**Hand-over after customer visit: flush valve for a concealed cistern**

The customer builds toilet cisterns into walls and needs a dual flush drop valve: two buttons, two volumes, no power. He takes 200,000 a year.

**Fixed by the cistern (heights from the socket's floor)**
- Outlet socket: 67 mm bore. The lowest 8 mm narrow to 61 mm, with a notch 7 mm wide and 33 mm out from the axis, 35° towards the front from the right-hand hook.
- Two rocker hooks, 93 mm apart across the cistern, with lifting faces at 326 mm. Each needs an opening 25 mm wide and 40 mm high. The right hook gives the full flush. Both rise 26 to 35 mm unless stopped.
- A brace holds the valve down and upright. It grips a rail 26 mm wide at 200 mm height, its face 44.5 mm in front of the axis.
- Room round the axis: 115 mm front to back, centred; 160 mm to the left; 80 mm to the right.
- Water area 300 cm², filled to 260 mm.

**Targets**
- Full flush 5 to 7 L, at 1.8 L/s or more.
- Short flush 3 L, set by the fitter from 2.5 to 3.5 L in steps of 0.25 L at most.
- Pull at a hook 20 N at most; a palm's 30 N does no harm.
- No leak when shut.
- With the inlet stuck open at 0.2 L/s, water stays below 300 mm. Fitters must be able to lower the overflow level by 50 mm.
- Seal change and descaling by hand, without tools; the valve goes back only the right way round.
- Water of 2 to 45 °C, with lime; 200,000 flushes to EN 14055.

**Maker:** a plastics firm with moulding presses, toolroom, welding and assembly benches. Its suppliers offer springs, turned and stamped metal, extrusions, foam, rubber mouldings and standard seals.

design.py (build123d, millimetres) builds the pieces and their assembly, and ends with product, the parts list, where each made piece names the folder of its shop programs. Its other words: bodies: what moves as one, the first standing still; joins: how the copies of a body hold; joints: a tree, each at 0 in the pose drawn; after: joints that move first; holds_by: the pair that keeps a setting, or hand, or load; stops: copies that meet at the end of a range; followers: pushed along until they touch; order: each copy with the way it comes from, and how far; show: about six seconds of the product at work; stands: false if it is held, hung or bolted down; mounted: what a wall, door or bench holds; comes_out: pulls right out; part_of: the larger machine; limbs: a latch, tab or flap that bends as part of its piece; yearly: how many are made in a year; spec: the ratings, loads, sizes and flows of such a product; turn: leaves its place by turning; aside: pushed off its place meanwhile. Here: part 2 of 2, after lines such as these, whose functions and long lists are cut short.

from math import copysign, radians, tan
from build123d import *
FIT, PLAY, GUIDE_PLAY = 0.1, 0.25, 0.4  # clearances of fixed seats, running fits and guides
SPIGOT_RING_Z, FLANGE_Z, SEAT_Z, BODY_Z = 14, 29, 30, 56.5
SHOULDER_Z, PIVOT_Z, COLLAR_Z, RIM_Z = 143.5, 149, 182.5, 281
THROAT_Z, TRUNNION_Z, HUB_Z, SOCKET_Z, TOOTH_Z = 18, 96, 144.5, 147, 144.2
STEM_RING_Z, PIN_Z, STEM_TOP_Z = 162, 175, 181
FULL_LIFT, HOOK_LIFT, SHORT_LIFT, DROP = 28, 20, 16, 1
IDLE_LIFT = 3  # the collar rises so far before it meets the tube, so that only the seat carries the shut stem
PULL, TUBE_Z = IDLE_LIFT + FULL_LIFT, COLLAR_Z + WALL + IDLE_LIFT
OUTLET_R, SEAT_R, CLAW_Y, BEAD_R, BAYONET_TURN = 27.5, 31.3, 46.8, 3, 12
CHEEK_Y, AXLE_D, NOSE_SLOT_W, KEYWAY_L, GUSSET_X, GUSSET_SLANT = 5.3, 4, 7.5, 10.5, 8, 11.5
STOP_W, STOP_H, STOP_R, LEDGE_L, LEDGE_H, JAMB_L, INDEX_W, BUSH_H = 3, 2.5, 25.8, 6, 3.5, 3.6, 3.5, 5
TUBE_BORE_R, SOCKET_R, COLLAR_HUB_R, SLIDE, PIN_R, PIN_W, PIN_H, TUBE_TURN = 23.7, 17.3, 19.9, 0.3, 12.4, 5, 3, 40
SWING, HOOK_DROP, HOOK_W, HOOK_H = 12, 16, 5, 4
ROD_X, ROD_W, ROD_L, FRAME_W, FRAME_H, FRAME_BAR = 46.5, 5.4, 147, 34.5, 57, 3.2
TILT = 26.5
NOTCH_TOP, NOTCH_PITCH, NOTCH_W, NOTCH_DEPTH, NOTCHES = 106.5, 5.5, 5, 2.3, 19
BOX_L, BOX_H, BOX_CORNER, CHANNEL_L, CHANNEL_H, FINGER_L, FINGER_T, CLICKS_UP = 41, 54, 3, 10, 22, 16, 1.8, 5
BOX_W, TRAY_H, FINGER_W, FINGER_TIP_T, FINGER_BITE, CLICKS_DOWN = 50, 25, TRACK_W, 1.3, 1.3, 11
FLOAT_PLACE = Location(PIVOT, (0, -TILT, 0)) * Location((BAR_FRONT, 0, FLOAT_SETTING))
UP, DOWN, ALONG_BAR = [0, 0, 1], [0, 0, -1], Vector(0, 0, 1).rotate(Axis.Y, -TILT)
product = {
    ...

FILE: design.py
    "limbs": [{"name": "finger", "of": "Side float-1", "box": [[-3, -FINGER_W, 0.5], [3, FINGER_W, 2 * FINGER_L]],
               "at": (FLOAT_PLACE * Location((-PLAY - FINGER_T / 2, 0, 0.5))).position, "axis": [0, -1, 0], "range": [0, 6]}],
    "followers": [{"joint": "full", "between": ["Collar-1", "Sleeve-1"], "toward": -1},
                  {"joint": "lift", "between": ["Overflow tube-1", "Collar-1"], "toward": -1},
                  {"joint": "finger", "between": ["finger", "Float arm-1"], "toward": -1}],
    "stops": [
        {"joint": "lift", "at": 0, "between": ["Seal-1", "Seat base-1"]},
        {"joint": "lift", "at": FULL_LIFT, "between": ["Stem-1", "Guide-1"]},
        {"joint": "full", "at": 0, "between": ["Collar-1", "Sleeve-1"]},
        {"joint": "full", "at": PULL, "between": ["Collar-1", "Overflow tube-1"]},
        {"joint": "hook", "at": 0, "between": ["Ring float-1", "Guide-1"]},
        {"joint": "hook", "at": SWING, "between": ["Ring float-1", "Stem-1"]},
        {"joint": "short", "at": 0, "between": ["Sleeve-1", "Body-1"]},
        {"joint": "short", "at": SHORT_LIFT, "between": ["Sleeve-1", "Body-1"]},
        {"joint": "latch", "at": 0, "between": ["Float arm-1", "Body-1"]},
        {"joint": "latch", "at": TILT, "between": ["Float arm-1", "Body-1"]},
        {"joint": "setting", "at": -CLICKS_DOWN * NOTCH_PITCH, "between": ["Side float-1", "Float arm-1"]},
    ],
    "order": [
        {"put": ["Stem-1"]},
        {"put": ["Seal-1"], "from": DOWN, "travel": 15},
        {"put": ["Guide-1"], "from": UP, "travel": 130},
        {"put": ["Ring float-1"], "from": UP, "travel": 115},
        {"put": ["Body-1"], "from": UP, "travel": 135},
        {"put": ["Stem O-ring-1"], "from": UP, "travel": 70},
        # The sleeve goes in off centre, past the ledges; the collar's hub then keeps its lugs under them
        {"put": ["Sleeve-1"], "path": [[0, 0, SHORT_LIFT - DROP], [-STOP_W - PLAY, 0, 0], [0, 0, 70]]},
        {"group": "latch", "steps": [
            {"put": ["Float arm-1"]},
            {"put": ["Side float-1"], "from": ALONG_BAR, "travel": 110}]},
        {"put": ["@latch"], "path": [[0, 0, 2 * AXLE_D], [-40, 0, 0]], "aside": {"Sleeve-1": [0, 0, SHORT_LIFT - DROP]}},
        {"put": ["Collar-1"], "from": UP, "travel": 80},
        {"put": ["Overflow tube-1"], "from": UP, "travel": 80, "turn": {"at": [0, 0, PIN_Z], "axis": UP, "angle": TUBE_TURN}},
        {"put": ["Lift rod-1"], "from": [1, 0, 0], "travel": 25},
        {"put": ["Lift rod-2"], "from": [-1, 0, 0], "travel": 15},
        # The finished valve twists onto its base as one cartridge, as it does after a change of seal
        {"group": "base", "steps": [
            {"put": ["Seat base-1"]},
            {"put": ["Spigot O-ring-1"], "from": DOWN, "travel": 20}]},
        {"put": ["@base"], "from": DOWN, "travel": 50, "turn": {"at": [0, 0, BODY_Z], "axis": UP, "angle": -BAYONET_TURN}},
    ],
    "show": [
        {"move": {"short": SHORT_LIFT}, "seconds": 0.6}, {"move": {"latch": TILT}, "seconds": 0.6},
        {"move": {"short": SHORT_LIFT - DROP}, "seconds": 0.3}, {"move": {"latch": 0}, "seconds": 0.9},
        {"move": {"short": 0}, "seconds": 0.4},
        {"move": {"full": PULL}, "seconds": 0.8}, {"move": {"full": PULL, "hook": SWING}, "seconds": 0.3},
        {"move": {"full": IDLE_LIFT + HOOK_LIFT}, "seconds": 0.2}, {"move": {"full": 0, "lift": HOOK_LIFT}, "seconds": 0.4},
        {"move": {"lift": HOOK_LIFT, "hook": 0}, "seconds": 0.6}, {"move": {"lift": 0}, "seconds": 0.4},
        {"move": {"setting": -6 * NOTCH_PITCH}, "seconds": 0.6}, {"move": {"setting": 0}, "seconds": 0.6},
    ],

    "spec": {
        "size": [None, None, 330], "grams": 350,
        "work": [{"drive": "short", "by": "finger", "out": "lift", "travel": SHORT_LIFT - IDLE_LIFT, "newtons": 7},
                 {"drive": "full", "by": "finger", "out": "lift", "travel": FULL_LIFT, "newtons": 7}],
        # The rated 30 N of a palm on either frame, and against either stop
        "loads": [*[{"on": rod, "newtons": 30, "way": UP, "at": [x, 0, COLLAR_Z + ROD_L - FRAME_BAR]}
                    for rod, x in (("Lift rod-1", ROD_X), ("Lift rod-2", -ROD_X))],
                  *[{"joint": joint, "newtons": 30} for joint in ("lift", "full", "short")]],
        # Full and short flush as their latches hold them, by the gap under the seal; the outlet's bore; the overflow
        "flows": [
            *[{"of": "water", "bar": 0.04, "in": [-20, -29, 45], "out": [0, 0, 3], "open": {"lift": lift}, "shut": {"lift": 0},
               "bore": bore} for lift, bore in ((HOOK_LIFT, 18), (SHORT_LIFT - DROP - IDLE_LIFT, 10))],
            {"of": "water", "bar": 0.04, "in": [0, 0, THROAT_Z], "out": [0, 0, 3], "open": {"lift": HOOK_LIFT}, "bore": 52},
            {"of": "water", "bar": 0.04, "in": [0, 0, RIM_Z - 3], "out": [0, 0, 3], "open": {"lift": 0}, "bore": 24}],
    },
    "stands": False, "mounted": ["Seat base-1"], "part_of": "concealed toilet cistern",
}
